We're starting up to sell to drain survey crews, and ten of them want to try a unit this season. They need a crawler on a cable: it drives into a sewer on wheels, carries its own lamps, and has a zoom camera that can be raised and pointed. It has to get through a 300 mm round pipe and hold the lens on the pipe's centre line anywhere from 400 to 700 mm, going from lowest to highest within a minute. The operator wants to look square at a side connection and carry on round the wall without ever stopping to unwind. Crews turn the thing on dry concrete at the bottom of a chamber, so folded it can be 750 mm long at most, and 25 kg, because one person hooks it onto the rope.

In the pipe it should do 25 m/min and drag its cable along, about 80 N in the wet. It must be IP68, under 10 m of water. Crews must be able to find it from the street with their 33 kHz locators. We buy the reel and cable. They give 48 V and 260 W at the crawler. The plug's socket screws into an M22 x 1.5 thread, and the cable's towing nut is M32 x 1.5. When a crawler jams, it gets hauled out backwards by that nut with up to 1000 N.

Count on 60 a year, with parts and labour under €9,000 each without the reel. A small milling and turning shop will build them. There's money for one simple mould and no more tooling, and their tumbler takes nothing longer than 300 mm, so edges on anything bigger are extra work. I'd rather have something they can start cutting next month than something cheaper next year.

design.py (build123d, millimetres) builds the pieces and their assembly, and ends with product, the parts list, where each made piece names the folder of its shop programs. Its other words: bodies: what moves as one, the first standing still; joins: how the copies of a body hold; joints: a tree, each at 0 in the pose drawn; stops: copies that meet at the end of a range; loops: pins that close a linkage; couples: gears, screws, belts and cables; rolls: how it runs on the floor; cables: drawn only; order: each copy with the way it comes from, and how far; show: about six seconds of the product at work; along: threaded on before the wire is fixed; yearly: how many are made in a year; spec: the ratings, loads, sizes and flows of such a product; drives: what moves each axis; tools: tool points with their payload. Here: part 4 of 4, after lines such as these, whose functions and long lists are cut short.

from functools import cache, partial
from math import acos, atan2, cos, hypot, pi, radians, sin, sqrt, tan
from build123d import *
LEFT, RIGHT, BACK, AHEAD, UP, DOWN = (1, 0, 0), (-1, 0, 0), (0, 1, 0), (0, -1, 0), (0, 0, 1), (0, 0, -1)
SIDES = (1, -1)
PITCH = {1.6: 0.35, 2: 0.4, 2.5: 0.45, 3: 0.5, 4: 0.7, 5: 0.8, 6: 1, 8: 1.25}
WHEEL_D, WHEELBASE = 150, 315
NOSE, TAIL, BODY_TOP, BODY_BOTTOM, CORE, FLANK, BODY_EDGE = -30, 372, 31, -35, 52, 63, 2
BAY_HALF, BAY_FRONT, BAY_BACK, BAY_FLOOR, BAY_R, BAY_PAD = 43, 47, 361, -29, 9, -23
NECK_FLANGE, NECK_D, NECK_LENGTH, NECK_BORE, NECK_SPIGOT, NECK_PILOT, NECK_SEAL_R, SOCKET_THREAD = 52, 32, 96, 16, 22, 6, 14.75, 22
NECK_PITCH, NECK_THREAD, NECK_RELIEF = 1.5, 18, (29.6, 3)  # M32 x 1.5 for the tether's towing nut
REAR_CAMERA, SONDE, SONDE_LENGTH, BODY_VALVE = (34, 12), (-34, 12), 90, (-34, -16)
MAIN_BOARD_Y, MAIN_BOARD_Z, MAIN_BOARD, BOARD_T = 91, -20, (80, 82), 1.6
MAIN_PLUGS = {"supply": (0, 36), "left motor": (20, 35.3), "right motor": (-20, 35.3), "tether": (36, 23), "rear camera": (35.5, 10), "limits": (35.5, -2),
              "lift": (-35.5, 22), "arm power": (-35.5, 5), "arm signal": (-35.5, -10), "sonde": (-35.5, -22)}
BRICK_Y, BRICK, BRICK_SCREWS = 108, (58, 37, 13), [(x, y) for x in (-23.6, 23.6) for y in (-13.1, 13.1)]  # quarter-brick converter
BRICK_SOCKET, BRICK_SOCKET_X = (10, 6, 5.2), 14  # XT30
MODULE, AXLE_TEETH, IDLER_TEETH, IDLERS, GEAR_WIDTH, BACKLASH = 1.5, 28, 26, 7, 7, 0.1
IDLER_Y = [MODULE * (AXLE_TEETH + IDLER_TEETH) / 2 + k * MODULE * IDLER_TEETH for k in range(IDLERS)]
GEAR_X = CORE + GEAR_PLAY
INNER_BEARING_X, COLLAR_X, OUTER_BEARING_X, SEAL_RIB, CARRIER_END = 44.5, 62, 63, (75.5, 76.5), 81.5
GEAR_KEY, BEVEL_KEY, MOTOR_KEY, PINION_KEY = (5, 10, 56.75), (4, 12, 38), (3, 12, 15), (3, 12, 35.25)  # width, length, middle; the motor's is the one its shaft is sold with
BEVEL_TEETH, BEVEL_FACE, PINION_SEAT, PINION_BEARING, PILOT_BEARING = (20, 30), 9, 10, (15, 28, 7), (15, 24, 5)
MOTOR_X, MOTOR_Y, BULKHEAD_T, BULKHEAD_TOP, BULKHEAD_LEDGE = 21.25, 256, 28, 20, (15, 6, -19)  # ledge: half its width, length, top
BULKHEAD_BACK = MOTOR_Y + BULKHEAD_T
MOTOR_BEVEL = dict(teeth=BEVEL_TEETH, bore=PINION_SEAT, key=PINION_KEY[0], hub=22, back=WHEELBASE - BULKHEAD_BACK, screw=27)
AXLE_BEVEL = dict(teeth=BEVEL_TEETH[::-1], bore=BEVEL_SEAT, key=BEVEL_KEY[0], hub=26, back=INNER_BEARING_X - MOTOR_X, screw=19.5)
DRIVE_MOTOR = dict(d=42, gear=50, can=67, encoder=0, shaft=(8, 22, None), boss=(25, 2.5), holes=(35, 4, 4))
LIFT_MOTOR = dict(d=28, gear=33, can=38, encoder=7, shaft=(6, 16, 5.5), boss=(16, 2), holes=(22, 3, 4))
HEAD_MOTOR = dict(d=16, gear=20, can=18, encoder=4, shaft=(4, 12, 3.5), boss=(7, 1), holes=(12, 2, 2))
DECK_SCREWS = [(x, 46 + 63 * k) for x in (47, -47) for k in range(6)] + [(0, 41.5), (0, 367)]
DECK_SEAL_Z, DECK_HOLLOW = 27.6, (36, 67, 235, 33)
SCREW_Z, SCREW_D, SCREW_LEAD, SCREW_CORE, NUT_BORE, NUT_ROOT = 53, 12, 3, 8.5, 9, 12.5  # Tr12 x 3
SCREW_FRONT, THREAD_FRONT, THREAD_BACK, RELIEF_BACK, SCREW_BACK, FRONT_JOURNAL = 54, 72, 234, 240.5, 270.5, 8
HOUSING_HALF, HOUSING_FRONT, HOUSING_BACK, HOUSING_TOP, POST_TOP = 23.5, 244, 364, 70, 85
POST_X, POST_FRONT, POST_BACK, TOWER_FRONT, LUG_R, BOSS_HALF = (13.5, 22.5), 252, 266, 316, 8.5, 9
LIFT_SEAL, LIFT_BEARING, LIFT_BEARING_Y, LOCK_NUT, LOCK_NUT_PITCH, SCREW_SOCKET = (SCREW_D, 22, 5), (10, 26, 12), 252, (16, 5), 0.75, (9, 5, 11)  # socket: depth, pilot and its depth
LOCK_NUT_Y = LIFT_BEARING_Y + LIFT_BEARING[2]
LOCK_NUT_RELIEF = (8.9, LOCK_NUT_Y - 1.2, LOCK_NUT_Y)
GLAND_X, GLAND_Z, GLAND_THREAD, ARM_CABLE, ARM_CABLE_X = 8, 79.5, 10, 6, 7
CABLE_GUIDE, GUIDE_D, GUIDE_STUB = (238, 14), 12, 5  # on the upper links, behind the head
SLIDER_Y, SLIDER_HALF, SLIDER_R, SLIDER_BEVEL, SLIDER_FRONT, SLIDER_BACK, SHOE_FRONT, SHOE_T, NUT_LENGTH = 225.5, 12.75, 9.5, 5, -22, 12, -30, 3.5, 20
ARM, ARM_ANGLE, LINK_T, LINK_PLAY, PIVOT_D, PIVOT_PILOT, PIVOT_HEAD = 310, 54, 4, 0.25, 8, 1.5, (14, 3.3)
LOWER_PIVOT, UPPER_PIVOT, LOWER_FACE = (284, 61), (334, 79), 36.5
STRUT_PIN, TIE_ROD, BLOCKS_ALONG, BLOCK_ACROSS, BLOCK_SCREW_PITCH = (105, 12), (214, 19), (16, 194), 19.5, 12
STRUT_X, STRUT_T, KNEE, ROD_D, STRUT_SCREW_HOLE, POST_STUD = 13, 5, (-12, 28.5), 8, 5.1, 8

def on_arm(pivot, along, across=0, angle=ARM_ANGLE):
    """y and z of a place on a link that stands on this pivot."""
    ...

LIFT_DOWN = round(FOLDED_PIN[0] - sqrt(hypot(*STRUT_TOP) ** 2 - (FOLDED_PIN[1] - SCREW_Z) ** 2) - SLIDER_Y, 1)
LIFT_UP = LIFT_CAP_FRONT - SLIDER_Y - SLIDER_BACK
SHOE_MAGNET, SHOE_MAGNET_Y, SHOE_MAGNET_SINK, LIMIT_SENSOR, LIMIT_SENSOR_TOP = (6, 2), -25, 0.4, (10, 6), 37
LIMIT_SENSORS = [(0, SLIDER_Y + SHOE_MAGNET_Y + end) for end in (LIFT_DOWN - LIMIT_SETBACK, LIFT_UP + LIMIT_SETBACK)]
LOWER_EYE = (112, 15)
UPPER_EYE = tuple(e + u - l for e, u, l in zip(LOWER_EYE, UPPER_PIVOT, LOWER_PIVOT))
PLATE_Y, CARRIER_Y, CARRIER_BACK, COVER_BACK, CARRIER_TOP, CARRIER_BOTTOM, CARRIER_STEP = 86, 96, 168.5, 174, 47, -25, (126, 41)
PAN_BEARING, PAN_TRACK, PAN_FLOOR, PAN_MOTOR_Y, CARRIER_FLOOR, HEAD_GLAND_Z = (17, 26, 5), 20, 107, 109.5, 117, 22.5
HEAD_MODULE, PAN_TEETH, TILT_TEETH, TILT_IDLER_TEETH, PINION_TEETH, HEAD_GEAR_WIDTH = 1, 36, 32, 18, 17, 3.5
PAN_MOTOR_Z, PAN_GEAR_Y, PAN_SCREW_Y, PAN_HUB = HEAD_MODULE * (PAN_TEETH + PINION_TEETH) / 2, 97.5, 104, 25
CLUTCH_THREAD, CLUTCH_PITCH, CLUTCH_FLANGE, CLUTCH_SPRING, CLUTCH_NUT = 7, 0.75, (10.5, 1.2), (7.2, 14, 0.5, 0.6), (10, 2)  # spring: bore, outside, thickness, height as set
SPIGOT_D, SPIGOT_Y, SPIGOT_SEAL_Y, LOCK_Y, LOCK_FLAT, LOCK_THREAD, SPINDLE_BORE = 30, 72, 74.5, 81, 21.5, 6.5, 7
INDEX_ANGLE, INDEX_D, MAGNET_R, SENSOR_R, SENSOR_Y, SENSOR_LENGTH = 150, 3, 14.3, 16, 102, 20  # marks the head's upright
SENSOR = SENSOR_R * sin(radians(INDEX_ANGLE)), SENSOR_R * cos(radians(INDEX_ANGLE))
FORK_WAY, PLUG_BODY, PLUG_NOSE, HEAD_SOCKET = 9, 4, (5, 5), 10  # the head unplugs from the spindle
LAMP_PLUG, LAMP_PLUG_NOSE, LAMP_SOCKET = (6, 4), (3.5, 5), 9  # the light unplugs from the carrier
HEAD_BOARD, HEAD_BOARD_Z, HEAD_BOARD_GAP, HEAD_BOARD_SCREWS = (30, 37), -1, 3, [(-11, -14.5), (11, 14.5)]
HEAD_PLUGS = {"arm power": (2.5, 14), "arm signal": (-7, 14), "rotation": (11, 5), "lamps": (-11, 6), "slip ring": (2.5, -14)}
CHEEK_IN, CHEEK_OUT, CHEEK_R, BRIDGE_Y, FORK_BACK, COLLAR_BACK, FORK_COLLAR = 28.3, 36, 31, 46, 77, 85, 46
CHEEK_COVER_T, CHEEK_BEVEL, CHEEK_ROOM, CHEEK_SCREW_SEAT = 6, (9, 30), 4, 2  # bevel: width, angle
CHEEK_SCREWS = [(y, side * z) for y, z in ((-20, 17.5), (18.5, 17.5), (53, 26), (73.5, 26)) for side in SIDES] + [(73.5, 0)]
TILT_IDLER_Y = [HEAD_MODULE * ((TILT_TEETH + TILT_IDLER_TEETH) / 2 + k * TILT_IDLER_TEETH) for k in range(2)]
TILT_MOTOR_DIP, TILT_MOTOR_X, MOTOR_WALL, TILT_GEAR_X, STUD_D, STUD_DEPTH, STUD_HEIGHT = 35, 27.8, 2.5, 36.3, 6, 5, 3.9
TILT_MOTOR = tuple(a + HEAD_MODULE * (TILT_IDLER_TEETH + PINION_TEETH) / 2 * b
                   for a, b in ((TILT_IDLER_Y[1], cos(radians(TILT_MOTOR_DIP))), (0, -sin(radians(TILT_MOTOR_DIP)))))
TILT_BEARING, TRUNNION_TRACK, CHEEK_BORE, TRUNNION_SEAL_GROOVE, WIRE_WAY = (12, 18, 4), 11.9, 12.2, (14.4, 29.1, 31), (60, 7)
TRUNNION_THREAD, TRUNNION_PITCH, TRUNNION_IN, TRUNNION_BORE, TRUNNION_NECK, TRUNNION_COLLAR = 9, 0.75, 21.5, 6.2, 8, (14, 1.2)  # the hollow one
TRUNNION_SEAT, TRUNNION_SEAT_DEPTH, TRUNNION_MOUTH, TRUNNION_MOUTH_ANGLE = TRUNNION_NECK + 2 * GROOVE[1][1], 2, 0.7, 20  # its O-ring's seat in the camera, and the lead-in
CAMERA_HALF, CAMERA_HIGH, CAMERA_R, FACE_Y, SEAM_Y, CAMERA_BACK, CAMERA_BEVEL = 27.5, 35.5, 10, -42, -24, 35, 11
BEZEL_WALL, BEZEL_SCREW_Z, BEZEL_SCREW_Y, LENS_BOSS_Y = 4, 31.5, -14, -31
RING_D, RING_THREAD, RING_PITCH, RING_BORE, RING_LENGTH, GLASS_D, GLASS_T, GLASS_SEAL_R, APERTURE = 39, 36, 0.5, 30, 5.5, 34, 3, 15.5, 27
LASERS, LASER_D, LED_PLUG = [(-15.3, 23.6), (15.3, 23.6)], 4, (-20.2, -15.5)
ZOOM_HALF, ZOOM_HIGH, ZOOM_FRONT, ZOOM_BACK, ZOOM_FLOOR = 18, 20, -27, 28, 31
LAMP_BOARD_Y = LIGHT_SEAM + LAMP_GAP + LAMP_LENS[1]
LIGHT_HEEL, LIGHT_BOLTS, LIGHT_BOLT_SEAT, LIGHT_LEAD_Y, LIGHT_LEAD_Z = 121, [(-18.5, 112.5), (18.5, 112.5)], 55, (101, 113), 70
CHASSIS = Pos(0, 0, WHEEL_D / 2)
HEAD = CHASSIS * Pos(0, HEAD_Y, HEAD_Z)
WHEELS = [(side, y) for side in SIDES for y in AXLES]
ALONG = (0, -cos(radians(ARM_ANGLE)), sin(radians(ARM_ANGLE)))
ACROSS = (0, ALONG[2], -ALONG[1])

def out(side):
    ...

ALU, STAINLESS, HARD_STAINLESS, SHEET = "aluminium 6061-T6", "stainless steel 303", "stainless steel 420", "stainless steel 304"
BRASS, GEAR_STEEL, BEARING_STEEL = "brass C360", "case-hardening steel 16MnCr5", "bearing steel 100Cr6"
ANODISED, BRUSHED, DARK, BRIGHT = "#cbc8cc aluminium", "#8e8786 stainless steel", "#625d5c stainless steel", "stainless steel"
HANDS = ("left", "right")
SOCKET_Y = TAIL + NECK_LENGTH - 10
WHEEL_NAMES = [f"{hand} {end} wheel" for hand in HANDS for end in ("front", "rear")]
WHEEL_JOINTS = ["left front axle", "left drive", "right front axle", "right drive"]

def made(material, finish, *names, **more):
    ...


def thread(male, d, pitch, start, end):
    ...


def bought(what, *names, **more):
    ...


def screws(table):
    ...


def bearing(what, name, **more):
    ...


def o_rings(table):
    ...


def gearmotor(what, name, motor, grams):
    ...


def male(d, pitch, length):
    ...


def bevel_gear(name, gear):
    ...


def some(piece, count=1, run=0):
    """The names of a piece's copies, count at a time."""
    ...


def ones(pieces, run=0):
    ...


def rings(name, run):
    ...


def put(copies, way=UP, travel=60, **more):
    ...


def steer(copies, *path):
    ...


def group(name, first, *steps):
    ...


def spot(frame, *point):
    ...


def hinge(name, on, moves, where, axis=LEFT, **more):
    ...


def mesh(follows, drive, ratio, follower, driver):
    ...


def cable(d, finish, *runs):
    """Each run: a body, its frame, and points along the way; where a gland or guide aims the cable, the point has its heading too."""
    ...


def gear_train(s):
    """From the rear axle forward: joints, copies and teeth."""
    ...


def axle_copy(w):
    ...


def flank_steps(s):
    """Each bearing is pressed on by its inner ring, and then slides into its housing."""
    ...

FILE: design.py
def motor_steps(s):
    """Into the bulkhead. The bevel pinion's back rests on its bearing's inner ring."""
    return [put(rings("Pinion", s), BACK, 15),
            group(f"pinion shaft {s + 1}", ones("Pinion shaft", s), put(rings("Pilot", s), AHEAD, 15)), put([f"@pinion shaft {s + 1}"], AHEAD, 50),
            group(f"drive motor {s + 1}", ones("Drive motor, Drive motor shaft", s), put(ones("Motor key", s), UP, 15)), put([f"@drive motor {s + 1}"], AHEAD, 30), put(some("Drive motor screw", 4, s), BACK, 45),
            put(ones("Pinion key", s), UP, 25), put(ones("Bevel pinion", s), BACK, 25), put(ones("Bevel pinion screw", s), UP, 25)]


def clutch_steps(k, way):
    """Each clutch is set on the bench, and then goes onto its motor."""
    back = [-v for v in way]
    return [group(f"clutch {k + 1}", ones("Clutch hub", k), *[put(ones(piece, k), back, 15) for piece in ("Pinion", "Clutch spring", "Clutch nut")]), put([f"@clutch {k + 1}"], way, 20)]


def trunnion_steps(s):
    name, inward = ("Tilt gear", "Hollow trunnion")[s], out(-SIDES[s])
    return [group(f"{HANDS[s]} trunnion", name, *[put("Stop pin", LEFT, 10)] * (not s), put(rings("Tilt", s), inward, 25), put(ones("Camera seal", s), inward, 15)), put([f"@{HANDS[s]} trunnion"], out(SIDES[s]), 25)]


def finishing_steps(s):
    way, inward = out(SIDES[s]), out(-SIDES[s])
    steps = [group(f"sling {s + 1}", ones("Sling plate", s), put(ones("Sling pin", s), way, 20), put(ones("Sling pin screw", s), inward, 20)), put([f"@sling {s + 1}"], way, 20), put(some("Sling screw", 4, s), way, 20)]
    for w in (2 * s, 2 * s + 1):
        steps += [put(ones("Wheel spacer", w), way, 35), group(f"wheel {w + 1}", ones("Hub", w), put(ones("Tyre", w), way, 50)),
                  put([f"@wheel {w + 1}"], way), put(ones("Wheel washer", w), way, 15), put(ones("Wheel screw", w), way)]
    return steps


def sides(piece, count=1, first=0, travel=25):
    """A step from the left and one from the right."""
    return [put(some(piece, count, first + s), out(SIDES[s]), travel) for s in (0, 1)]


def pivot_steps(pair):
    return sides("Pivot sleeve", 1, 2 * pair) + sides("Pivot screw", 1, 2 * pair)


def main_plug(name, *way):
    """From a plug of the main board, upward, and on along the way."""
    x, y = MAIN_PLUGS[name]
    return "frame", CHASSIS, *[(x, MAIN_BOARD_Y + y, MAIN_BOARD_Z + BOARD_T + up) for up in (1, 9)], *way


def head_plug(name, *way):
    x, z = HEAD_PLUGS[name]
    return "carrier", HEAD, *[(x, CARRIER_BACK - HEAD_BOARD_GAP - BOARD_T - up, HEAD_BOARD_Z + z) for up in (1, 4)], *way


def lane(x, z):
    """Back between the drive motors, and through the bulkhead's notch or over its top."""
    return [(x, y, z) for y in (160, 190, MOTOR_Y - 5, BULKHEAD_BACK + 5, WHEELBASE)]


def service_loop(side):
    """Under the converter and round into its socket: slack to lift the deck and pull the plug."""
    x, y, z = side * BRICK_SOCKET_X, BRICK_Y - BRICK[1] / 2 - BRICK_SOCKET[1], DECK_HOLLOW[3] - BRICK[2] / 2
    return [(x, y + 10, z - 26), *[(x, y - 3 - 13 * sin(radians(a)), z - 13 - 13 * cos(radians(a))) for a in range(0, 181, 45)], (x, y, z)]


def motor_lead(hand, pole):
    x, rear = SIDES[HANDS.index(hand)] * MOTOR_X + pole * 0.33 * DRIVE_MOTOR["d"], MOTOR_Y - DRIVE_MOTOR["gear"] - DRIVE_MOTOR["can"]
    body, frame, *plug = main_plug(f"{hand} motor")
    plug = [(a + 2 * pole, b, c) for a, b, c in plug]
    return cable(2.2, "red plastic" if pole > 0 else "black plastic", (body, frame, *plug, ((x + plug[0][0]) / 2, rear - 12, -2), (x, rear - 4, 0)))


def tail_lead(plug, fitting, *way):
    """Over a drive motor to a fitting in the tail wall."""
    x, z = fitting
    return cable(2.5, "black plastic", main_plug(plug, *way, *lane(14 * x / abs(x), 22.8), (0.6 * x, 335, 19), (x, 351, z), (x, TAIL - 7, z)))


def arm_cable(side, plug, *way):
    """Main board, lift housing, up the front of the arm and through its guide, carrier, head board: the jacket runs from gland to gland."""
    x = side * GLAND_X
    below = main_plug(plug, *way, *lane(side * 3.4, 22.8), (side * 6, 340, 20), (side * 9, 350, 25), (side * 10.5, 352.5, 35), (side * 12, 352.5, 46), (side * 12, 352, 56),
                      (side * 11.8, 346, 63.8), (side * 9.5, 333, 66), (side * 8.5, 327, 71), (x, TOWER_FRONT + 5, GLAND_Z), (x, TOWER_FRONT, GLAND_Z))
    guide_along, guide_across = CABLE_GUIDE
    on_the_arm = [(side * ARM_CABLE_X, *on_arm(UPPER_PIVOT, *place)) for place in ((STRUT_PIN[0], 1), (150, 2), (BLOCKS_ALONG[1], 8), (TIE_ROD[0], 11))]
    on_the_arm += [(side * ARM_CABLE_X, *on_arm(UPPER_PIVOT, guide_along + end * GUIDE_D / 2, guide_across), *ALONG) for end in (-1, 1)]
    return [cable(3, "#6f7382 plastic", below),
            cable(ARM_CABLE, "#6f7382 plastic", ("frame", CHASSIS, (x, TOWER_FRONT, GLAND_Z), (x, TOWER_FRONT - 15, GLAND_Z, *AHEAD)), ("upper arm", CHASSIS, *on_the_arm),
                  ("carrier", HEAD, (x, COVER_BACK + 15, HEAD_GLAND_Z, *AHEAD), (x, COVER_BACK, HEAD_GLAND_Z))),
            cable(1.8, "#6f7382 plastic", head_plug(plug, (x, 154, 19), (x, 160, HEAD_GLAND_Z), (x, COVER_BACK, HEAD_GLAND_Z)))]


def head_wire(z, fork, camera=()):
    """From the head's plug through the bridge into the right cheek."""
    y, dz = WIRE_WAY
    return cable(1.5, "#6f7382 plastic", ("fork", HEAD, (0, SPIGOT_Y - PLUG_BODY, z), (-1, y + 5, 2.8 + z / 2), (-7, y + z, dz), (-CHEEK_OUT + 2.5, y + z, dz), *fork), *[("camera", HEAD, *camera)] * bool(camera))


def through_trunnion(z, *way):
    cheek = -CHEEK_OUT - CHEEK_ROOM / 2
    return head_wire(z, [(cheek, WIRE_WAY[0] - 4, WIRE_WAY[1] + z), *[(cheek, y, WIRE_WAY[1] + z) for y in (50, 25)], (cheek - 0.5, 9, 2 + z), (cheek - 0.5, 2.5, z)], [(-CHEEK_OUT + 1, 0, z), (-TRUNNION_IN - 3, 0, z), *way])


def lamp_lead(x):
    """From the head board to the lamp socket, and from the plug to the lamp board."""
    (y0, y1), finish = LIGHT_LEAD_Y, "red plastic" if x > 0 else "black plastic"
    return [cable(1.2, finish, head_plug("lamps", (-12 + x, 148, 16), (-8 + x, 138, 32.5), (x, 126, 35.8), (x, y1 + 4, 35.8), (x, y1 + 1, 36.2), (x, y1, CARRIER_TOP - LAMP_SOCKET))),
            cable(1.2, finish, ("carrier", HEAD, (x, y1 - LAMP_PLUG[0] / 2, CARRIER_TOP + 2), (x, y0 + 3.5, CARRIER_TOP + 2), (x, y0, CARRIER_TOP + 6), (x, y0, LIGHT_LEAD_Z - 4), (x, y0 - 4, LIGHT_LEAD_Z), (x, LAMP_BOARD_Y + BOARD_T, LIGHT_LEAD_Z)))]


product = {
    "name": "Pipe inspection crawler with pantograph lift",
    "yearly": 60,
    "pieces": {
        **made(ALU, ANODISED, "Body", "Left side plate", "Right side plate", "Deck", "Bulkhead", "Wheel spacer", "Hub", "Lift housing", "Lift cap", "Lift bracket", "Carrier plate", "Carrier cover",
               "Fork", "Cheek cover", "Light housing", "Light face"),
        **made(ALU, ANODISED, "Camera housing", threads=thread(False, TRUNNION_THREAD, TRUNNION_PITCH, (TRUNNION_SEAT_DEPTH - CAMERA_HALF, 0, 0), (-TRUNNION_IN, 0, 0))),
        **made(ALU, ANODISED, "Carrier", threads=[t for side in SIDES for t in thread(False, 6, PITCH[6], (side * HOUSING_HALF, *LOWER_EYE), (side * (HOUSING_HALF - POST_STUD - 1), *LOWER_EYE))]),
        **made(ALU, ANODISED, "Bezel", threads=thread(False, RING_THREAD, RING_PITCH, (0, FACE_Y + 1, 0), (0, FACE_Y + RING_LENGTH + 1.4, 0))),
        **made(STAINLESS, BRIGHT, "Sling pin", "Seal carrier", "Pinion shaft", "Strut pin", "Tie rod", "Knee rod", "Pinion", "Idler stud", "Tilt gear"),
        **made(STAINLESS, BRIGHT, "Tail neck", threads=thread(True, NECK_D, NECK_PITCH, (0, 0, NECK_LENGTH), (0, 0, NECK_LENGTH - NECK_THREAD))),
        **made(STAINLESS, BRIGHT, "Hollow trunnion", threads=thread(True, TRUNNION_THREAD, TRUNNION_PITCH, (0, 0, TRUNNION_IN), (0, 0, CAMERA_HALF - TRUNNION_SEAT_DEPTH))),
        **made(HARD_STAINLESS, BRIGHT, "Front axle", "Drive axle", "Spindle"),
        **made(STAINLESS, BRIGHT, "Pivot post", threads=thread(True, 6, PITCH[6], (0, 0, -POST_STUD), (0, 0, -1.5))),
        **made(STAINLESS, BRIGHT, "Lens ring", threads=thread(True, RING_THREAD, RING_PITCH, (0, 0, 0), (0, 0, RING_LENGTH - 1.6))),
        **made(HARD_STAINLESS, DARK, "Lead screw", threads=thread(True, LIFT_BEARING[0], LOCK_NUT_PITCH, (0, 0, SCREW_BACK - SCREW_FRONT), (0, 0, LOCK_NUT_RELIEF[2] - SCREW_FRONT))),
        **made(STAINLESS, DARK, "Cheek cap"),
        **made(SHEET, BRUSHED, "Sling plate", "Strut", "Upper link", "Lower link", "Arm sheet"),
        **made(BRASS, "brass", "Wheel washer", "Front block", "Slider", "Pivot sleeve", "Rotation gear", "Tilt idler"),
        **made(BRASS, "brass", "Clutch hub", threads=thread(True, CLUTCH_THREAD, CLUTCH_PITCH, (0, 0, -HEAD_GEAR_WIDTH), (0, 0, 0))),
        **made(GEAR_STEEL, "blackened steel", "Axle gear", "Idler gear"),
        **made("rubber NR", "#2f2e33 rubber", "Tyre"),
        **made("acetal (POM)", "#1e2270 plastic", "Arm block"),
        **made("acetal (POM)", "black plastic", "Top guard", "Cable guide"),
        **made("acrylic", "clear", "LED window"),
        **made("FR4", "green plastic", "Main board", "Head board"),
        **made("FR4", "#55545e plastic", "LED board"),
        **made("FR4", "white plastic", "Lamp board"),
        # All screws are A2 stainless. Wheel, pivot, trunnion and set screws, the lock and clutch nuts, the hollow trunnion and the pivot posts go in with thread locker, for which no join is listed
        **screws({"ISO10642 M2.5x10": ["Light screw", "Cover screw"], "ISO10642 M3x12": ["Lift cap screw"], "ISO10642 M3x16": ["Side screw"], "ISO10642 M4x10": ["Sling screw"], "ISO10642 M5x10": ["Sling pin screw"],
                  "ISO10642 M5x16": ["Pivot screw"], "ISO10642 M6x55": ["Wheel screw"], "ISO4762 M2x6": ["Head board screw", "Head motor screw", "Slip ring screw"], "ISO4762 M2.5x6": ["Cheek screw", "Lamp board screw"], "ISO4762 M2.5x12": ["Plate screw"],
                  "ISO4762 M3x8": ["Lift motor screw", "Cap screw"], "ISO4762 M3x10": ["Main board screw"], "ISO4762 M3x12": ["Seal carrier screw", "Lock screw", "Guard screw"],
                  "ISO4762 M3x16": ["Deck screw", "Bracket screw", "Bezel screw"], "ISO4762 M3x20": ["Converter screw"], "ISO4762 M3x40": ["Housing screw"],
                  "ISO4762 M4x12": ["Tail screw"], "ISO4762 M4x16": ["Light bolt"], "ISO4762 M4x35": ["Drive motor screw"], "ISO4762 M4x50": ["Bulkhead screw"], "ISO4762 M4x55": ["Post screw"],
                  "ISO7380 M3x6": ["Trunnion screw"], "ISO7380 M3x8": ["Sheet screw"], "ISO7380 M3x12": ["Arm block screw"], "ISO7380 M4x12": ["Front block screw", "Knee screw", "Tie rod screw"],
                  "ISO7380 M5x12": ["Strut pin screw"], "ISO4026 M3x4": ["Bevel gear screw", "Bevel pinion screw"], "ISO4026 M3x6": ["Rotation gear screw"], "ISO4026 M3x8": ["Tilt gear screw"],
                  "ISO4035 M10x0.75": ["Lock nut"], "ISO2338 4x10": ["Side dowel", "Plate dowel", "Head dowel"], "ISO2338 3x6": ["Stop pin"]}),
        **bearing("BEARING 6902", "Body"), **bearing("BEARING 6903", "Wheel"), **bearing("BEARING 6902", "Pinion"), **bearing("BEARING 6802", "Pilot"), **bearing("BEARING 6803", "Spindle"),
        **bearing("double-row angular contact ball bearing 3000, 10 x 26 x 12, C0 3.3 kN", "Thrust", material=BEARING_STEEL, finish="steel"),
        **bearing("ball bearing 6701, 12 x 18 x 4", "Tilt", material=BEARING_STEEL, finish="steel"),
        **bought("needle roller bearing HK 0808 with drawn cup and cage, 8 x 12 x 8", "Idler bearing cup", material="case-hardened sheet steel", finish="steel", grams=1.5),
        **bought("needle roller bearing HK 0808 with drawn cup and cage, 8 x 12 x 8", "Idler bearing needles", material="bearing steel 100Cr6 needles in a steel cage", finish="steel", grams=1.2),
        **o_rings({"Side seal": "270 x 1.5", "Deck seal": "240 x 2", "Tail seal": "28 x 1.5", "Carrier seal": "40 x 1.5", "Housing seal": "78 x 1.5", "Plate seal": "52 x 1", "Cover seal": "53 x 1", "Spigot seal": "23 x 1.5",
                   "Lift cap seal": "24 x 1", "Cheek seal": "76 x 1", "Cap seal": "25 x 1", "Trunnion seal": "12 x 1.5", "Camera seal": "8 x 1", "Bezel seal": "73 x 1", "Window seal": "30 x 1", "Light seal": "77 x 1", "Lead seal": "15 x 1"}),
        **bought("rotary pressure shaft seal 16 x 26 x 5, 5 bar, stainless spring, nbr", "Axle seal", material="rubber NBR", finish="black rubber", grams=3.5),
        **bought("rotary pressure shaft seal 12 x 22 x 5, 5 bar, stainless spring, nbr", "Screw seal", material="rubber NBR", finish="black rubber", grams=3),
        **bought("X-ring 20.35 x 1.78 NBR 70", "Spindle seal", material="rubber NBR", finish="black rubber"),
        **{name: {"bought": f"parallel key DIN6885 A {width} x {width} x {length}, stainless", "material": SHEET, "finish": "steel"}
           for name, (width, length, _) in (("Gear key", GEAR_KEY), ("Bevel key", BEVEL_KEY), ("Pinion key", PINION_KEY), ("Motor key", MOTOR_KEY))},
        **bought("hardened dowel pin 8 h6 x 16, ground, 60 HRC, DIN 6325", "Idler pin", material=BEARING_STEEL, finish="steel"),
        **bought("disc spring DIN 2093 B, 14 x 7.2 x 0.5, 279 N", "Clutch spring", material="spring steel", finish="blackened steel"),
        **bought("thin panel nut M7x0.75, hexagon 10, 2 thick, brass", "Clutch nut", material=BRASS, finish="nickel", threads=thread(False, CLUTCH_THREAD, CLUTCH_PITCH, (0, 0, 0), (0, 0, CLUTCH_NUT[1]))),
        **bought("dry-running polymer bush 10 x 12 x 7 with an 18 x 1 flange", "Strut bush", material="filled pa6 with solid lubricant", finish="dark grey plastic", grams=0.56),
        **bought("bonded seal M3, 3.6 x 7.5 x 1, stainless and nitrile", "Cap screw seal", material=SHEET, finish=BRIGHT),
        **bought("MAGNET 3x3", "Index magnet"),
        **bought("samarium-cobalt disc magnet 6 x 2", "Shoe magnet", material="samarium cobalt", finish="nickel", grams=0.5),
        **bought("Hall switch in a potted case 10 x 6, 2 mT, 3.3 V, open drain", "Limit sensor", material="epoxy", finish="black plastic", grams=1),
        **bought("Hall sensor in a tube 3 x 20, 3.3 V, open drain", "Index sensor", material=SHEET, finish=BRIGHT, grams=0.7),
        # plug, socket and slip ring are not gas-tight, so the fork's valve also fills the carrier
        **bought("miniature round plug, 12 pins, keyed, 24 V 2 A", "Head plug", material="PC", finish="black plastic", grams=0.6),
        **bought("miniature round socket, 12 pins, keyed, 24 V 2 A", "Head socket", material="PC", finish="black plastic", grams=0.6),
        **bought("miniature round plug, 2 pins, keyed, 24 V 2 A", "Lamp plug", material="PC", finish="black plastic", grams=0.3),
        **bought("miniature round socket, 2 pins, keyed, 24 V 2 A", "Lamp socket", material="PC", finish="black plastic", grams=0.4),
        **bought("thermal gap pad 62 x 14 x 3.5, 3 W/mK, insulating, self-adhesive", "Gap pad", material="silicone", finish="grey rubber", grams=9),
        **bought("relay with changeover contact, 24 V coil 0.25 W, 8 A, for boards, 29 x 10 x 15", "Relay", material="PC", finish="black plastic", grams=9),
        **bought("large washer ISO 7093 M3, stainless", "Trunnion washer", material=SHEET, finish=BRIGHT),
        **bought("spacer sleeve 3.2 x 6 x 3, nylon", "Board spacer", material="PA6", finish="white plastic"),
        **bevel_gear("Bevel gear", AXLE_BEVEL), **bevel_gear("Bevel pinion", MOTOR_BEVEL),
        **gearmotor("planetary gear motor 42 mm, 24 V 100 W, 90 rpm, 5 N m", "Drive motor", DRIVE_MOTOR, (690, 12)),
        **gearmotor("planetary gear motor 28 mm, 24 V 15 W, 60 rpm, 1 N m, encoder", "Lift motor", LIFT_MOTOR, (200, 5)),
        **gearmotor("planetary gear motor 16 mm, 12 V 2 W, 12 rpm, 0.28 N m, encoder", "Head motor", HEAD_MOTOR, (42, 1.5)),
        **bought("capsule slip ring 12.5 mm, 12 ways, 2 A", "Slip ring stator", "Slip ring rotor", material="PC", finish="black plastic", grams=4),
        **bought("zoom camera block 10x, 470 TV lines, 12 V 3 W", "Zoom block", material="PC", finish="#3b3648 plastic", grams=120),
        **bought("foam pad 24 x 28, self-adhesive", "Foam pad", material="foam", finish="black foam"),
        **bought("sapphire glass disc 34 x 3", "Lens window", material="glass", finish="clear"),
        **bought("toughened glass disc 25 x 2", "Lamp window", material="glass", finish="clear"),
        **bought("LED collimator lens 21 mm, 25 degrees", "Lamp lens", material="acrylic", finish="#ececf2 plastic"),
        **bought("white power LED 3535, 3 V 0.25 W", "Head LED", material="ceramic", finish="#f0e27a plastic", grams=0.1),
        **bought("white power LED 3535, 3 V 2 W", "Lamp LED", material="ceramic", finish="#f0e27a plastic", grams=0.1),
        **bought("dot laser module 4 x 9, 650 nm, 3 V 1 mW", "Laser", material=BRASS, finish="nickel", grams=0.7),
        **bought("DC-DC converter, cased quarter brick with XT30 sockets, 36 to 75 V in, 24 V 300 W out", "Converter", material="aluminium", finish="black plastic", grams=85),
        **bought("locating sonde 33 kHz with its oscillator, in a plastic tube, M12 x 1, IP68, 12 V 1 W, with seal", "Sonde", material="acetal (POM)", finish="black plastic", grams=35, threads=male(12, 1, 7)),
        **bought("silica gel desiccant tin, perforated aluminium, self-adhesive", "Desiccant", material="aluminium", finish="aluminium", grams=12),
        **bought("tether socket M22 x 1.5, 10 pins, IP68, 75 V 8 A, with seal", "Tether socket", material=SHEET, finish=BRIGHT, grams=65, threads=male(SOCKET_THREAD, 1.5, 10)),
        **bought("reversing camera M12 x 1 with LEDs, IP68, 12 V 1 W, with seal", "Reversing camera", material=SHEET, finish=BRIGHT, grams=16, threads=male(12, 1, 7)),
        **bought("gas fill valve M5 with cap and seal", "Fill valve", material=BRASS, finish="brass", grams=3, threads=male(5, 0.8, 5)),
        **bought("brass cable gland M10 x 1, cable 4 to 6.5 mm, IP68", "Gland", material=BRASS, finish="nickel", grams=9, threads=male(GLAND_THREAD, 1, 5)),
    },
    "bodies": {
        "frame": ["Body-1"],
        **{name: [axle_copy(w), *ones("Axle gear, Gear key, Body bearing inner ring, Wheel bearing inner ring, Wheel spacer, Hub, Tyre, Wheel washer, Wheel screw", w),
                  *ones("Bevel key, Bevel gear, Bevel gear screw", w // 2) * (w % 2)] for w, name in enumerate(WHEEL_NAMES)},
        **{f"{hand} idler gear {k + 1}": ones("Idler gear, Idler bearing cup", s * IDLERS + k) for s, hand in enumerate(HANDS) for k in range(IDLERS)},
        **{f"{hand} motor shaft": ones("Drive motor shaft, Motor key, Pinion shaft, Pinion key, Pinion bearing inner ring, Pilot bearing inner ring, Bevel pinion, Bevel pinion screw", s) for s, hand in enumerate(HANDS)},
        "lead screw": ones("Lead screw, Lift motor shaft, Lock nut, Thrust bearing inner ring"),
        "slider": [*ones("Slider, Shoe magnet"), *some("Trunnion washer", 2), *some("Trunnion screw", 2)],
        "struts": [*some("Strut", 2), *some("Strut bush", 2), "Knee rod-1", *some("Knee screw", 2)],
        "upper arm": [*some("Upper link", 2), *ones("Strut pin, Tie rod, Arm sheet, Cable guide"), *some("Strut pin screw", 2), *some("Tie rod screw", 2), *some("Arm block", 2), *some("Arm block screw", 8), *some("Sheet screw", 4)],
        **{f"{hand} lower link": ones("Lower link", s) for s, hand in enumerate(HANDS)},
        "carrier": [*ones("Carrier, Carrier plate, Plate seal, Carrier cover, Cover seal, Head board, Top guard, Spindle seal, Head motor, Slip ring stator, Index sensor, Light housing, Light face, Light seal, Lamp board, Lead seal, Lamp plug, Lamp socket"),
                    *[copy for piece in ("Pivot sleeve", "Pivot screw") for pair in (1, 3) for copy in some(piece, 2, pair)], *some("Gland", 2, 1), *some("Plate screw", 5), *some("Cover screw", 6), *some("Light screw", 4),
                    *[copy for piece in ("Pivot post", "Plate dowel", "Head board screw", "Guard screw", "Spindle bearing outer ring", "Head motor screw", "Slip ring screw", "Lamp board screw", "Light bolt") for copy in some(piece, 2)],
                    *some("Lamp window", 3), *some("Lamp LED", 3), *some("Lamp lens", 3)],
        "rotation pinion": ones("Head motor shaft, Pinion, Clutch hub, Clutch spring, Clutch nut"),
        "fork": [*ones("Fork, Spindle, Spigot seal, Head dowel, Rotation gear, Rotation gear screw, Index magnet, Slip ring rotor, Head socket, Head plug"), *ones("Fill valve, Head motor", 1), *some("Head motor screw", 2, 1), *some("Cheek screw", 2 * len(CHEEK_SCREWS)), *some("Idler stud", 3),
                 *[copy for piece in ("Spindle bearing inner ring", "Lock screw", "Cheek cover", "Cheek seal", "Cheek cap", "Cap seal", "Cap screw seal", "Cap screw", "Tilt bearing outer ring", "Trunnion seal") for copy in some(piece, 2)]],
        "tilt pinion": ones("Head motor shaft, Pinion, Clutch hub, Clutch spring, Clutch nut", 1),
        **{f"tilt idler gear {k + 1}": ones("Tilt idler", k) for k in (0, 1)},
        "camera": [*ones("Camera housing, Tilt gear, Tilt gear screw, Stop pin, Hollow trunnion, Bezel, Bezel seal, Lens ring, Lens window, Window seal, LED board, Zoom block, Foam pad"), *some("Tilt bearing inner ring", 2), *some("Bezel screw", 2),
                   *some("Camera seal", 2), *some("LED window", 4), *some("Head LED", 8), *some("Laser", 2)],
    },
    "joins": [
        *[[*pair, "press"] for w in range(4) for pair in (
            *[(ring, axle_copy(w)) for ring in ones("Body bearing inner ring, Wheel bearing inner ring", w)], *[(seal, f"Seal carrier-{w + 1}") for seal in some("Axle seal", 2, w)])],
        *[[*ones("Tyre, Hub", w), "overmould"] for w in range(4)],
        *[[*ones(pair, s), "press"] for s in (0, 1) for pair in ("Strut bush, Strut", "Pinion bearing inner ring, Pinion shaft", "Pilot bearing inner ring, Pinion shaft")],
        *[[*pair, "press"] for k in range(2 * IDLERS) for pair in (ones("Idler bearing cup, Idler gear", k), (f"Idler pin-{k + 1}", "Body-1"))],
        *[[copy, host, "press"] for copies, host in (
            (some("Side dowel", 4), "Body-1"), (some("Pinion bearing outer ring", 2), "Bulkhead-1"), (some("Screw seal", 2), "Lift cap-1"), (some("Upper link", 2), "Cable guide-1"),
            (["Spindle bearing outer ring-1"], "Carrier plate-1"), (some("Plate dowel", 2), "Carrier-1"), ([*some("Spindle bearing inner ring", 2), "Head dowel-1"], "Spindle-1"),
            (some("Idler stud", 3), "Fork-1"), (ones("Tilt bearing inner ring, Stop pin"), "Tilt gear-1"), (["Tilt bearing inner ring-2"], "Hollow trunnion-1")) for copy in copies],
        # the bonds of the LED and lamp windows run all round, and are their seals; the shoe's magnet is potted over
        *[[copy, host, "glue"] for copies, host in (
            (ones("Gap pad, Desiccant"), "Body-1"), (some("Limit sensor", 2), "Deck-1"), (["Shoe magnet-1"], "Slider-1"), ([*some("LED window", 4), "LED board-1"], "Bezel-1"), (some("Laser", 2), "LED board-1"), (["Foam pad-1"], "Camera housing-1"),
            (some("Lamp window", 3), "Light face-1"), (some("Lamp lens", 3), "Lamp board-1"), (["Lamp plug-1"], "Light housing-1"), (ones("Slip ring rotor, Head socket"), "Spindle-1"), (["Head plug-1"], "Fork-1"),
            (["Index magnet-1"], "Rotation gear-1"), (ones("Index sensor, Lamp socket"), "Carrier-1"), (["Clutch hub-1"], "Head motor shaft-1"), (["Clutch hub-2"], "Head motor shaft-2")) for copy in copies],
        *[[copy, board, "solder"] for copies, board in ((some("Head LED", 8), "LED board-1"), (some("Lamp LED", 3), "Lamp board-1"), (some("Relay", 2), "Main board-1")) for copy in copies],
    ],

    "joints": [
        *[hinge(WHEEL_JOINTS[w], "frame", WHEEL_NAMES[w], spot(CHASSIS, side * COLLAR_X, y, 0)) for w, (side, y) in enumerate(WHEELS)],
        *[hinge(f"{hand} idler {k + 1}", "frame", f"{hand} idler gear {k + 1}", spot(CHASSIS, side * (GEAR_X + GEAR_WIDTH / 2), y, 0)) for side, hand in zip(SIDES, HANDS) for k, y in enumerate(IDLER_Y)],
        *[hinge(f"{hand} motor", "frame", f"{hand} motor shaft", spot(CHASSIS, side * MOTOR_X, MOTOR_Y, 0), BACK) for side, hand in zip(SIDES, HANDS)],
        {"name": "lift", "type": "slide", "on": "frame", "moves": "slider", "at": spot(CHASSIS, 0, SLIDER_Y, SCREW_Z), "axis": list(BACK), "range": [LIFT_DOWN, LIFT_UP]},
        hinge("lift screw", "frame", "lead screw", spot(CHASSIS, 0, LOCK_NUT_Y, SCREW_Z), BACK),
        hinge("strut foot", "slider", "struts", spot(CHASSIS, 0, SLIDER_Y, SCREW_Z)),
        hinge("arm foot", "frame", "upper arm", spot(CHASSIS, 0, *UPPER_PIVOT)),
        *[hinge(f"{hand} link foot", "frame", f"{hand} lower link", spot(CHASSIS, side * (LOWER_FACE + LINK_T / 2), *LOWER_PIVOT)) for side, hand in zip(SIDES, HANDS)],
        hinge("arm top", "upper arm", "carrier", spot(HEAD, 0, *UPPER_EYE)),
        hinge("head rotation", "carrier", "fork", spot(HEAD, 0, CARRIER_Y, 0), BACK),
        hinge("rotation motor", "carrier", "rotation pinion", spot(HEAD, 0, PAN_MOTOR_Y, PAN_MOTOR_Z), BACK),
        hinge("head tilt", "fork", "camera", spot(HEAD, 0, 0, 0), range=[-90, 90]),
        *[hinge(f"tilt idler {k + 1}", "fork", f"tilt idler gear {k + 1}", spot(HEAD, TILT_GEAR_X + HEAD_GEAR_WIDTH / 2, y, 0)) for k, y in enumerate(TILT_IDLER_Y)],
        hinge("tilt motor", "fork", "tilt pinion", spot(HEAD, TILT_MOTOR_X, *TILT_MOTOR)),
    ],
    "stops": [{"joint": "lift", "at": LIFT_DOWN, "between": ["Slider-1", "Deck-1"]}, {"joint": "lift", "at": LIFT_UP, "between": ["Slider-1", "Lift cap-1"]}],
    "loops": [{"between": ["struts", "upper arm"], "at": spot(CHASSIS, 0, *on_arm(UPPER_PIVOT, *STRUT_PIN)), "axis": list(LEFT)},
              *[{"between": [f"{hand} lower link", "carrier"], "at": spot(HEAD, side * (LOWER_FACE + LINK_T / 2), *LOWER_EYE), "axis": list(LEFT)} for side, hand in zip(SIDES, HANDS)]],
    "couples": [
        *gear_train(0), *gear_train(1),
        *[mesh(f"{hand} motor", f"{hand} drive", side * BEVEL_TEETH[1] / BEVEL_TEETH[0], *ones("Bevel pinion, Bevel gear", s)) for s, (side, hand) in enumerate(zip(SIDES, HANDS))],
        mesh("lift screw", "lift", -360 / SCREW_LEAD, "Lead screw-1", "Slider-1"),
        mesh("rotation motor", "head rotation", -PAN_TEETH / PINION_TEETH, "Pinion-1", "Rotation gear-1"),
        mesh("tilt idler 1", "head tilt", -TILT_TEETH / TILT_IDLER_TEETH, "Tilt idler-1", "Tilt gear-1"),
        mesh("tilt idler 2", "tilt idler 1", -1, "Tilt idler-2", "Tilt idler-1"),
        mesh("tilt motor", "tilt idler 2", -TILT_IDLER_TEETH / PINION_TEETH, "Pinion-2", "Tilt idler-2"),
    ],
    "rolls": {"along": list(AHEAD), "wheels": [[joint, f"Tyre-{w + 1}"] for w, joint in enumerate(WHEEL_JOINTS)]},
    "drives": [
        # 5 N m and 90 rpm at 4.2 A, through the bevel gears' 30:20 at 96 %; the peak is the bridge's limit of 5.5 A; 60 rpm on 150 wheels is 28 m/min
        *[{"joint": f"{hand} drive", "by": ones("Drive motor, Drive motor shaft", s), "rated": 7.2, "peak": 9.3, "speed": 360, "brake": False} for s, hand in enumerate(HANDS)],
        # 1 N m at 0.6 A, on Tr12 x 3 at 35 %; the peak is the bridge's limit of 0.8 A. The folded arm asks 225 N, for which a washed, dry thread takes 0.75 N m; the thread locks itself
        {"joint": "lift", "by": ones("Lift motor, Lift motor shaft"), "rated": 730, "peak": 950, "speed": 3, "brake": False},
        # 0.28 N m and 12 rpm through 36:17 and 32:17; the peaks are where the clutches slip
        {"joint": "head rotation", "by": ones("Head motor, Head motor shaft"), "rated": 0.55, "peak": 0.8, "speed": 34, "brake": False},
        {"joint": "head tilt", "by": ones("Head motor, Head motor shaft", 1), "rated": 0.45, "peak": 0.65, "speed": 38, "brake": False},
    ],
    "tools": [{"on": "Lens window-1", "at": spot(HEAD, 0, FACE_Y, 0), "payload_kg": 0}],
    # Rails: 65 V at the reel, which has the tether's fuse and the emergency stop that cuts it, and 48 V at the socket under the full 5.4 A; 24 V 12.5 A from the converter;
    #   12 V 2 A and 3.3 V 0.5 A from step-down modules on the main board; 3.3 V 0.15 A from a regulator on the head board. A watchdog halts the drives if commands stop.
    # Fuses, on the main board, each small enough for the converter to blow: 6.3 A for each wheel drive, 1 A for the lamps, 3 A for the lift and the step-down modules.
    # Drive motors: 24 V, 4.2 A rated, a DRV8245 each (5.5 A limit), which loses 1.1 W into the gap pad; red and black leads. The controller reads their current, sees a stall, and slows them to keep both within 202 W.
    #   No brakes: the bridges short the windings, and without power the rest contact of a relay for each motor does. The bridges stay off until both relays have opened.
    # Lift motor: 24 V 0.6 A, DRV8871 (0.8 A limit), six cores with its encoder. Two limit sensors under the deck, on one plug, see the shoe's magnet: they halt the lift short of its stops, and the encoder counts from them.
    # Rotation and tilt motors: 12 V 0.2 A, TB6612 on the head board, six cores each with their encoders; the tilt motor's go through the slip ring and the head's plug.
    #   The rotation counts from the index sensor, which shares its motor's plug; the tilt counts from its stop pin, 5 degrees beyond its range, where the clutch slips.
    # Lamps: 0.6 A from an AL8860 on the main board, through the left arm cable with the 12 V rail, and the plug in the light's foot.
    # Zoom block (12 V 0.25 A), head LEDs (12 V 0.33 A) and lasers: head board, with a MOSFET for each light, through the slip ring and the hollow trunnion. Video and RS-485 come down the right arm cable.
    # Each RS-485 pair has an SM712 surge diode at its plug: the tether's on the main board, the arm's at both ends.
    # Sonde: 12 V through a MOSFET on the main board. Reversing camera: 12 V and video on its own plug. Inclinometer and pressure sensor: on the main board.
    "cables": [
        cable(4, "red plastic", ("frame", CHASSIS, (-2.5, SOCKET_Y, 0), (-2.5, BAY_BACK, 0), (-2.3, 340, 8), *lane(-2.2, 16)[::-1], (-2.2, 138, 16), (-7, 118, 10), *service_loop(-1))),
        cable(4, "red plastic", main_plug("supply", (4, 119, 0), *service_loop(1))),
        cable(3, "blue plastic", main_plug("tether", (29, 116, 4), (12, 124, 12), (2.2, 138, 15.5), *lane(2.2, 15.5), (2.3, 340, 8), (2.5, BAY_BACK, 0), (2.5, SOCKET_Y, 0))),
        *[motor_lead(hand, pole) for hand in HANDS for pole in SIDES],
        cable(3, "black plastic", main_plug("lift", (-29, 117, 4), (-12, 127, 14), (0, 140, 20), *lane(0, 20), (0, 343, 20), (0, 353, 30), (0, 353, SCREW_Z - 0.35 * LIFT_MOTOR["d"]))),
        tail_lead("rear camera", REAR_CAMERA, (34, 105, 10), (32.5, 118, 22), (26, 134, 25), (17, 146, 23.5)),
        tail_lead("sonde", SONDE, (-34, 76, 10), (-32.5, 92, 26), (-32.5, 122, 28), (-25, 137, 27), (-17, 148, 24)),
        *[cable(1.5, "black plastic", main_plug("limits", *way, (x, y, LIMIT_SENSOR_TOP - LIMIT_SENSOR[1])))
          for (x, y), way in zip(LIMIT_SENSORS, ([(27, 85, 6), (12, 77, 14), (2, 74, 23)], [(35, 93, 12), (32.5, 105, 28), (32.5, 128, 29), (20, 160, 28), (3, 199, 27)]))],
        *arm_cable(1, "arm power", (-30, 100, 4), (-12, 114, 15), (1, 130, 18.5), (3.4, 143, 22.8)), *arm_cable(-1, "arm signal", (-35, 88, 8), (-32.5, 106, 19), (-31, 126, 22), (-18, 137, 24), (-6, 148, 23.5)),
        cable(1.8, "black plastic", head_plug("rotation", (9, 152, 11), (2, 150, 16.5), (0, 149.5, PAN_MOTOR_Z - 0.35 * HEAD_MOTOR["d"]))),
        cable(1.2, "black plastic", head_plug("rotation", (11, 148, -3), (SENSOR[0] + 0.5, 134, SENSOR[1] + 1.5), (SENSOR[0], SENSOR_Y + SENSOR_LENGTH, SENSOR[1]))),
        cable(2.5, "#6f7382 plastic", ("fork", HEAD, (0, PAN_FLOOR, 0), (0, SPIGOT_Y + HEAD_SOCKET, 0))),
        cable(2.5, "#6f7382 plastic", head_plug("slip ring", (1, 148, -8), (0, 138, 0), (0, CARRIER_FLOOR + 16, 0))),
        *lamp_lead(0.7), *lamp_lead(-0.7),
        head_wire(0, [(-CHEEK_OUT - 2.5, WIRE_WAY[0], 1), (-CHEEK_OUT - 2, TILT_MOTOR[0], -5), (-CHEEK_OUT + 4, *TILT_MOTOR), (TILT_MOTOR_X - sum(HEAD_MOTOR[k] for k in ("gear", "can", "encoder")), *TILT_MOTOR)]),
        through_trunnion(1.5, (-ZOOM_HALF, 0, 1.5)),
        through_trunnion(-1.5, (-ZOOM_HALF - 1.8, -5, -1.5), (-ZOOM_HALF - 1.8, SEAM_Y - 1, -2), (LED_PLUG[0] - 1, LENS_BOSS_Y, LED_PLUG[1] + 3), (LED_PLUG[0], FACE_Y + BEZEL_WALL + BOARD_T, LED_PLUG[1])),
    ],
    "order": [
        {"put": ["Body-1"]}, *flank_steps(0), *flank_steps(1),
        group("drive motors", "Bulkhead", *motor_steps(0), *motor_steps(1)), steer(["@drive motors"], (0, -9, 0), (0, 0, 70)), put(some("Bulkhead screw", 4)),
        put("Desiccant, Gap pad", UP, 70), put(some("Board spacer", 4)), group("control board", "Main board", put(some("Relay", 2), UP, 20)), put(["@control board"]), put(some("Main board screw", 4)),
        put("Tail seal", BACK, 10), put("Tail neck", BACK, 20), put(some("Tail screw", 4), BACK, 20), put("Tether socket", BACK, 20), put("Reversing camera, Fill valve, Sonde", BACK, 20),
        group("deck", "Deck", put("Deck seal", DOWN, 15), put(some("Limit sensor", 2), DOWN, 20), put("Converter", DOWN, 20), put(some("Converter screw", 4), DOWN, 30), put("Housing seal", UP, 15),
              group("lift drive", "Lift housing", put("Gland", AHEAD, 12), put(["Gland-2"], AHEAD, 12),
                    group("lift motor", "Lift bracket", put("Lift motor, Lift motor shaft", BACK, 25), put(some("Lift motor screw", 4), AHEAD, 20)), steer(["@lift motor"], (0, 3.7, 0), (0, 0, -40)),
                    group("lift cap", "Lift cap", put("Screw seal", AHEAD, 15), put(["Screw seal-2"], BACK, 15), put("Lift cap seal", BACK, 10)),
                    group("screw and bearing", "Lead screw", put(["@lift cap"], BACK, 35), put(rings("Thrust", 0), BACK, 25), put("Lock nut", BACK, 15)), put(["@screw and bearing"], AHEAD, 40), put(some("Lift cap screw", 4), AHEAD, 20),
                    put("Slider", AHEAD, 190, lead=SCREW_LEAD, at=spot(CHASSIS, 0, SLIDER_Y, SCREW_Z)), put("Shoe magnet", DOWN, 10)),
              put(["@lift drive"], UP, 30), put(some("Post screw", 2)), put(some("Housing screw", 2)), put(some("Bracket screw", 2), DOWN, 25), put("Front block", AHEAD, 30), put(some("Front block screw", 2), UP, 20)),
        put(["@deck"], UP, 30), put(some("Deck screw", len(DECK_SCREWS)), UP, 25),
        *[group(f"{hand} strut", ones("Strut", s), put(ones("Strut bush", s), out(-SIDES[s]), 10)) for s, hand in enumerate(HANDS)],
        put(["@left strut"], LEFT, 20), put("Knee rod", RIGHT, 40), put("Strut pin", RIGHT, 60), put(["@right strut"], RIGHT, 25), *sides("Knee screw"), *sides("Trunnion washer"), *sides("Trunnion screw"),
        put("Upper link", LEFT, 30), put([*some("Arm block", 2), *ones("Tie rod, Cable guide")], RIGHT), put(["Upper link-2"], RIGHT, 30), *pivot_steps(0),
        *sides("Strut pin screw"), *sides("Tie rod screw"), *sides("Arm block screw", 4), put("Arm sheet", ACROSS, 20), put(some("Sheet screw", 4), ACROSS, 20),
        # the lamp socket goes in before the motor, which then leaves a way for its lead but not for the lead's plug
        group("carrier", "Carrier", put("Lamp socket", UP, 15), put("Head motor, Head motor shaft", BACK, 80), put(some("Head motor screw", 2), AHEAD, 25), *clutch_steps(0, AHEAD),
              put("Index sensor", AHEAD, 35), put(some("Plate dowel", 2), AHEAD, 15), put("Plate seal", AHEAD, 10),
              group("spindle", "Carrier plate", put("Spindle seal", AHEAD, 15), put(rings("Spindle", 0), BACK, 15), put("Spindle", AHEAD, 40), put("Head dowel", AHEAD, 15),
                    put("Rotation gear", BACK, 25), put("Rotation gear screw", UP, 20), put("Index magnet", BACK, 15), put(rings("Spindle", 1), BACK, 15)),
              put(["@spindle"], AHEAD, 30), put(some("Plate screw", 5), AHEAD, 30), put("Slip ring stator, Slip ring rotor", BACK, 70), put(some("Slip ring screw", 2), BACK), put("Cover seal", BACK, 10),
              group("cover", "Carrier cover", put("Head board", AHEAD, 15), put(some("Head board screw", 2), AHEAD, 15), put(["Gland-3"], BACK, 15), put(["Gland-4"], BACK, 15)), put(["@cover"], BACK, 25), put(some("Cover screw", 6), BACK, 25),
              put("Top guard", UP, 20), put(some("Guard screw", 2), UP, 25), *sides("Pivot post"), put("Head socket", AHEAD, 15), put("Spigot seal", AHEAD, 15)),
        put(["@carrier"], AHEAD, 80), *pivot_steps(1), *sides("Lower link"), *pivot_steps(2), *pivot_steps(3),
        # the camera is hung in the fork while it is open: its leads go through the hollow trunnion and are plugged in before the bezel closes it
        group("head", "Fork", put(ones("Head motor, Head motor shaft", 1), RIGHT, 90), put(some("Head motor screw", 2, 1), LEFT, 20), *clutch_steps(1, LEFT), put(["Fill valve-2"], UP, 20), put("Head plug", BACK, 25),
              put(some("Idler stud", 2), LEFT, 15), put(["Idler stud-3"], RIGHT, 15), *sides("Trunnion seal"),
              put("Camera housing", AHEAD, 80), *trunnion_steps(0), *trunnion_steps(1), put("Tilt gear screw", AHEAD, 25), put("Foam pad", AHEAD, 70), put("Zoom block", AHEAD, 70), put("Bezel seal", AHEAD, 20),
              group("bezel", "Bezel", put("Window seal", AHEAD, 15), put("Lens window", AHEAD, 15), put("Lens ring", AHEAD, 15), put(some("LED window", 4), AHEAD, 10),
                    group("LED ring", "LED board", put(some("Head LED", 8), AHEAD, 10), put(some("Laser", 2), BACK, 15)), put(["@LED ring"], BACK, 25)),
              put(["@bezel"], AHEAD, 25), *[steer(ones("Bezel screw", k), (0, 17, 0), (0, 0, side * 15)) for k, side in enumerate(SIDES)], put("Tilt idler", LEFT, 15), put(["Tilt idler-2"], LEFT, 15),
              *sides("Cheek seal"), *sides("Cheek cover"), *sides("Cheek screw", len(CHEEK_SCREWS)), *sides("Cap seal"), *sides("Cheek cap"), *sides("Cap screw seal"), *sides("Cap screw")),
        put(["@head"], AHEAD, 30), put("Lock screw", UP, 25), put(["Lock screw-2"], DOWN, 25),
        group("light", "Light housing", group("lamps", "Lamp board", put(some("Lamp LED", 3), AHEAD, 10), put(some("Lamp lens", 3), AHEAD, 10)), put(["@lamps"], AHEAD, 25), put(some("Lamp board screw", 2), AHEAD, 25),
              put("Light seal", AHEAD, 10), group("light face", "Light face", put(some("Lamp window", 3), BACK, 10)), put(["@light face"], AHEAD, 15), put(some("Light screw", 4), AHEAD, 20), put("Lamp plug, Lead seal", DOWN, 10)),
        put(["@light"], UP, 30), put(some("Light bolt", 2), UP, 70),
        *finishing_steps(0), *finishing_steps(1),
    ],
    "show": [{"move": {"lift": LIFT_DOWN}, "seconds": 1.5}, {"move": {"roll": 300}, "seconds": 1.5}, {"move": {"lift": 0}, "seconds": 1.5}, {"light": True, "seconds": 0.3},
             {"move": {"head tilt": -80}, "seconds": 0.8}, {"move": {"head rotation": 360}, "seconds": 2}, {"move": {"head tilt": 0}, "seconds": 0.6}],
    "spec": {"grams": 21000,
             "volts": 48, "watts": 260, "ip": 68,
             "loads": [{"on": "Tail neck-1", "newtons": 1000, "way": list(BACK)}]},  # hauled back by the towing nut of its tether
}
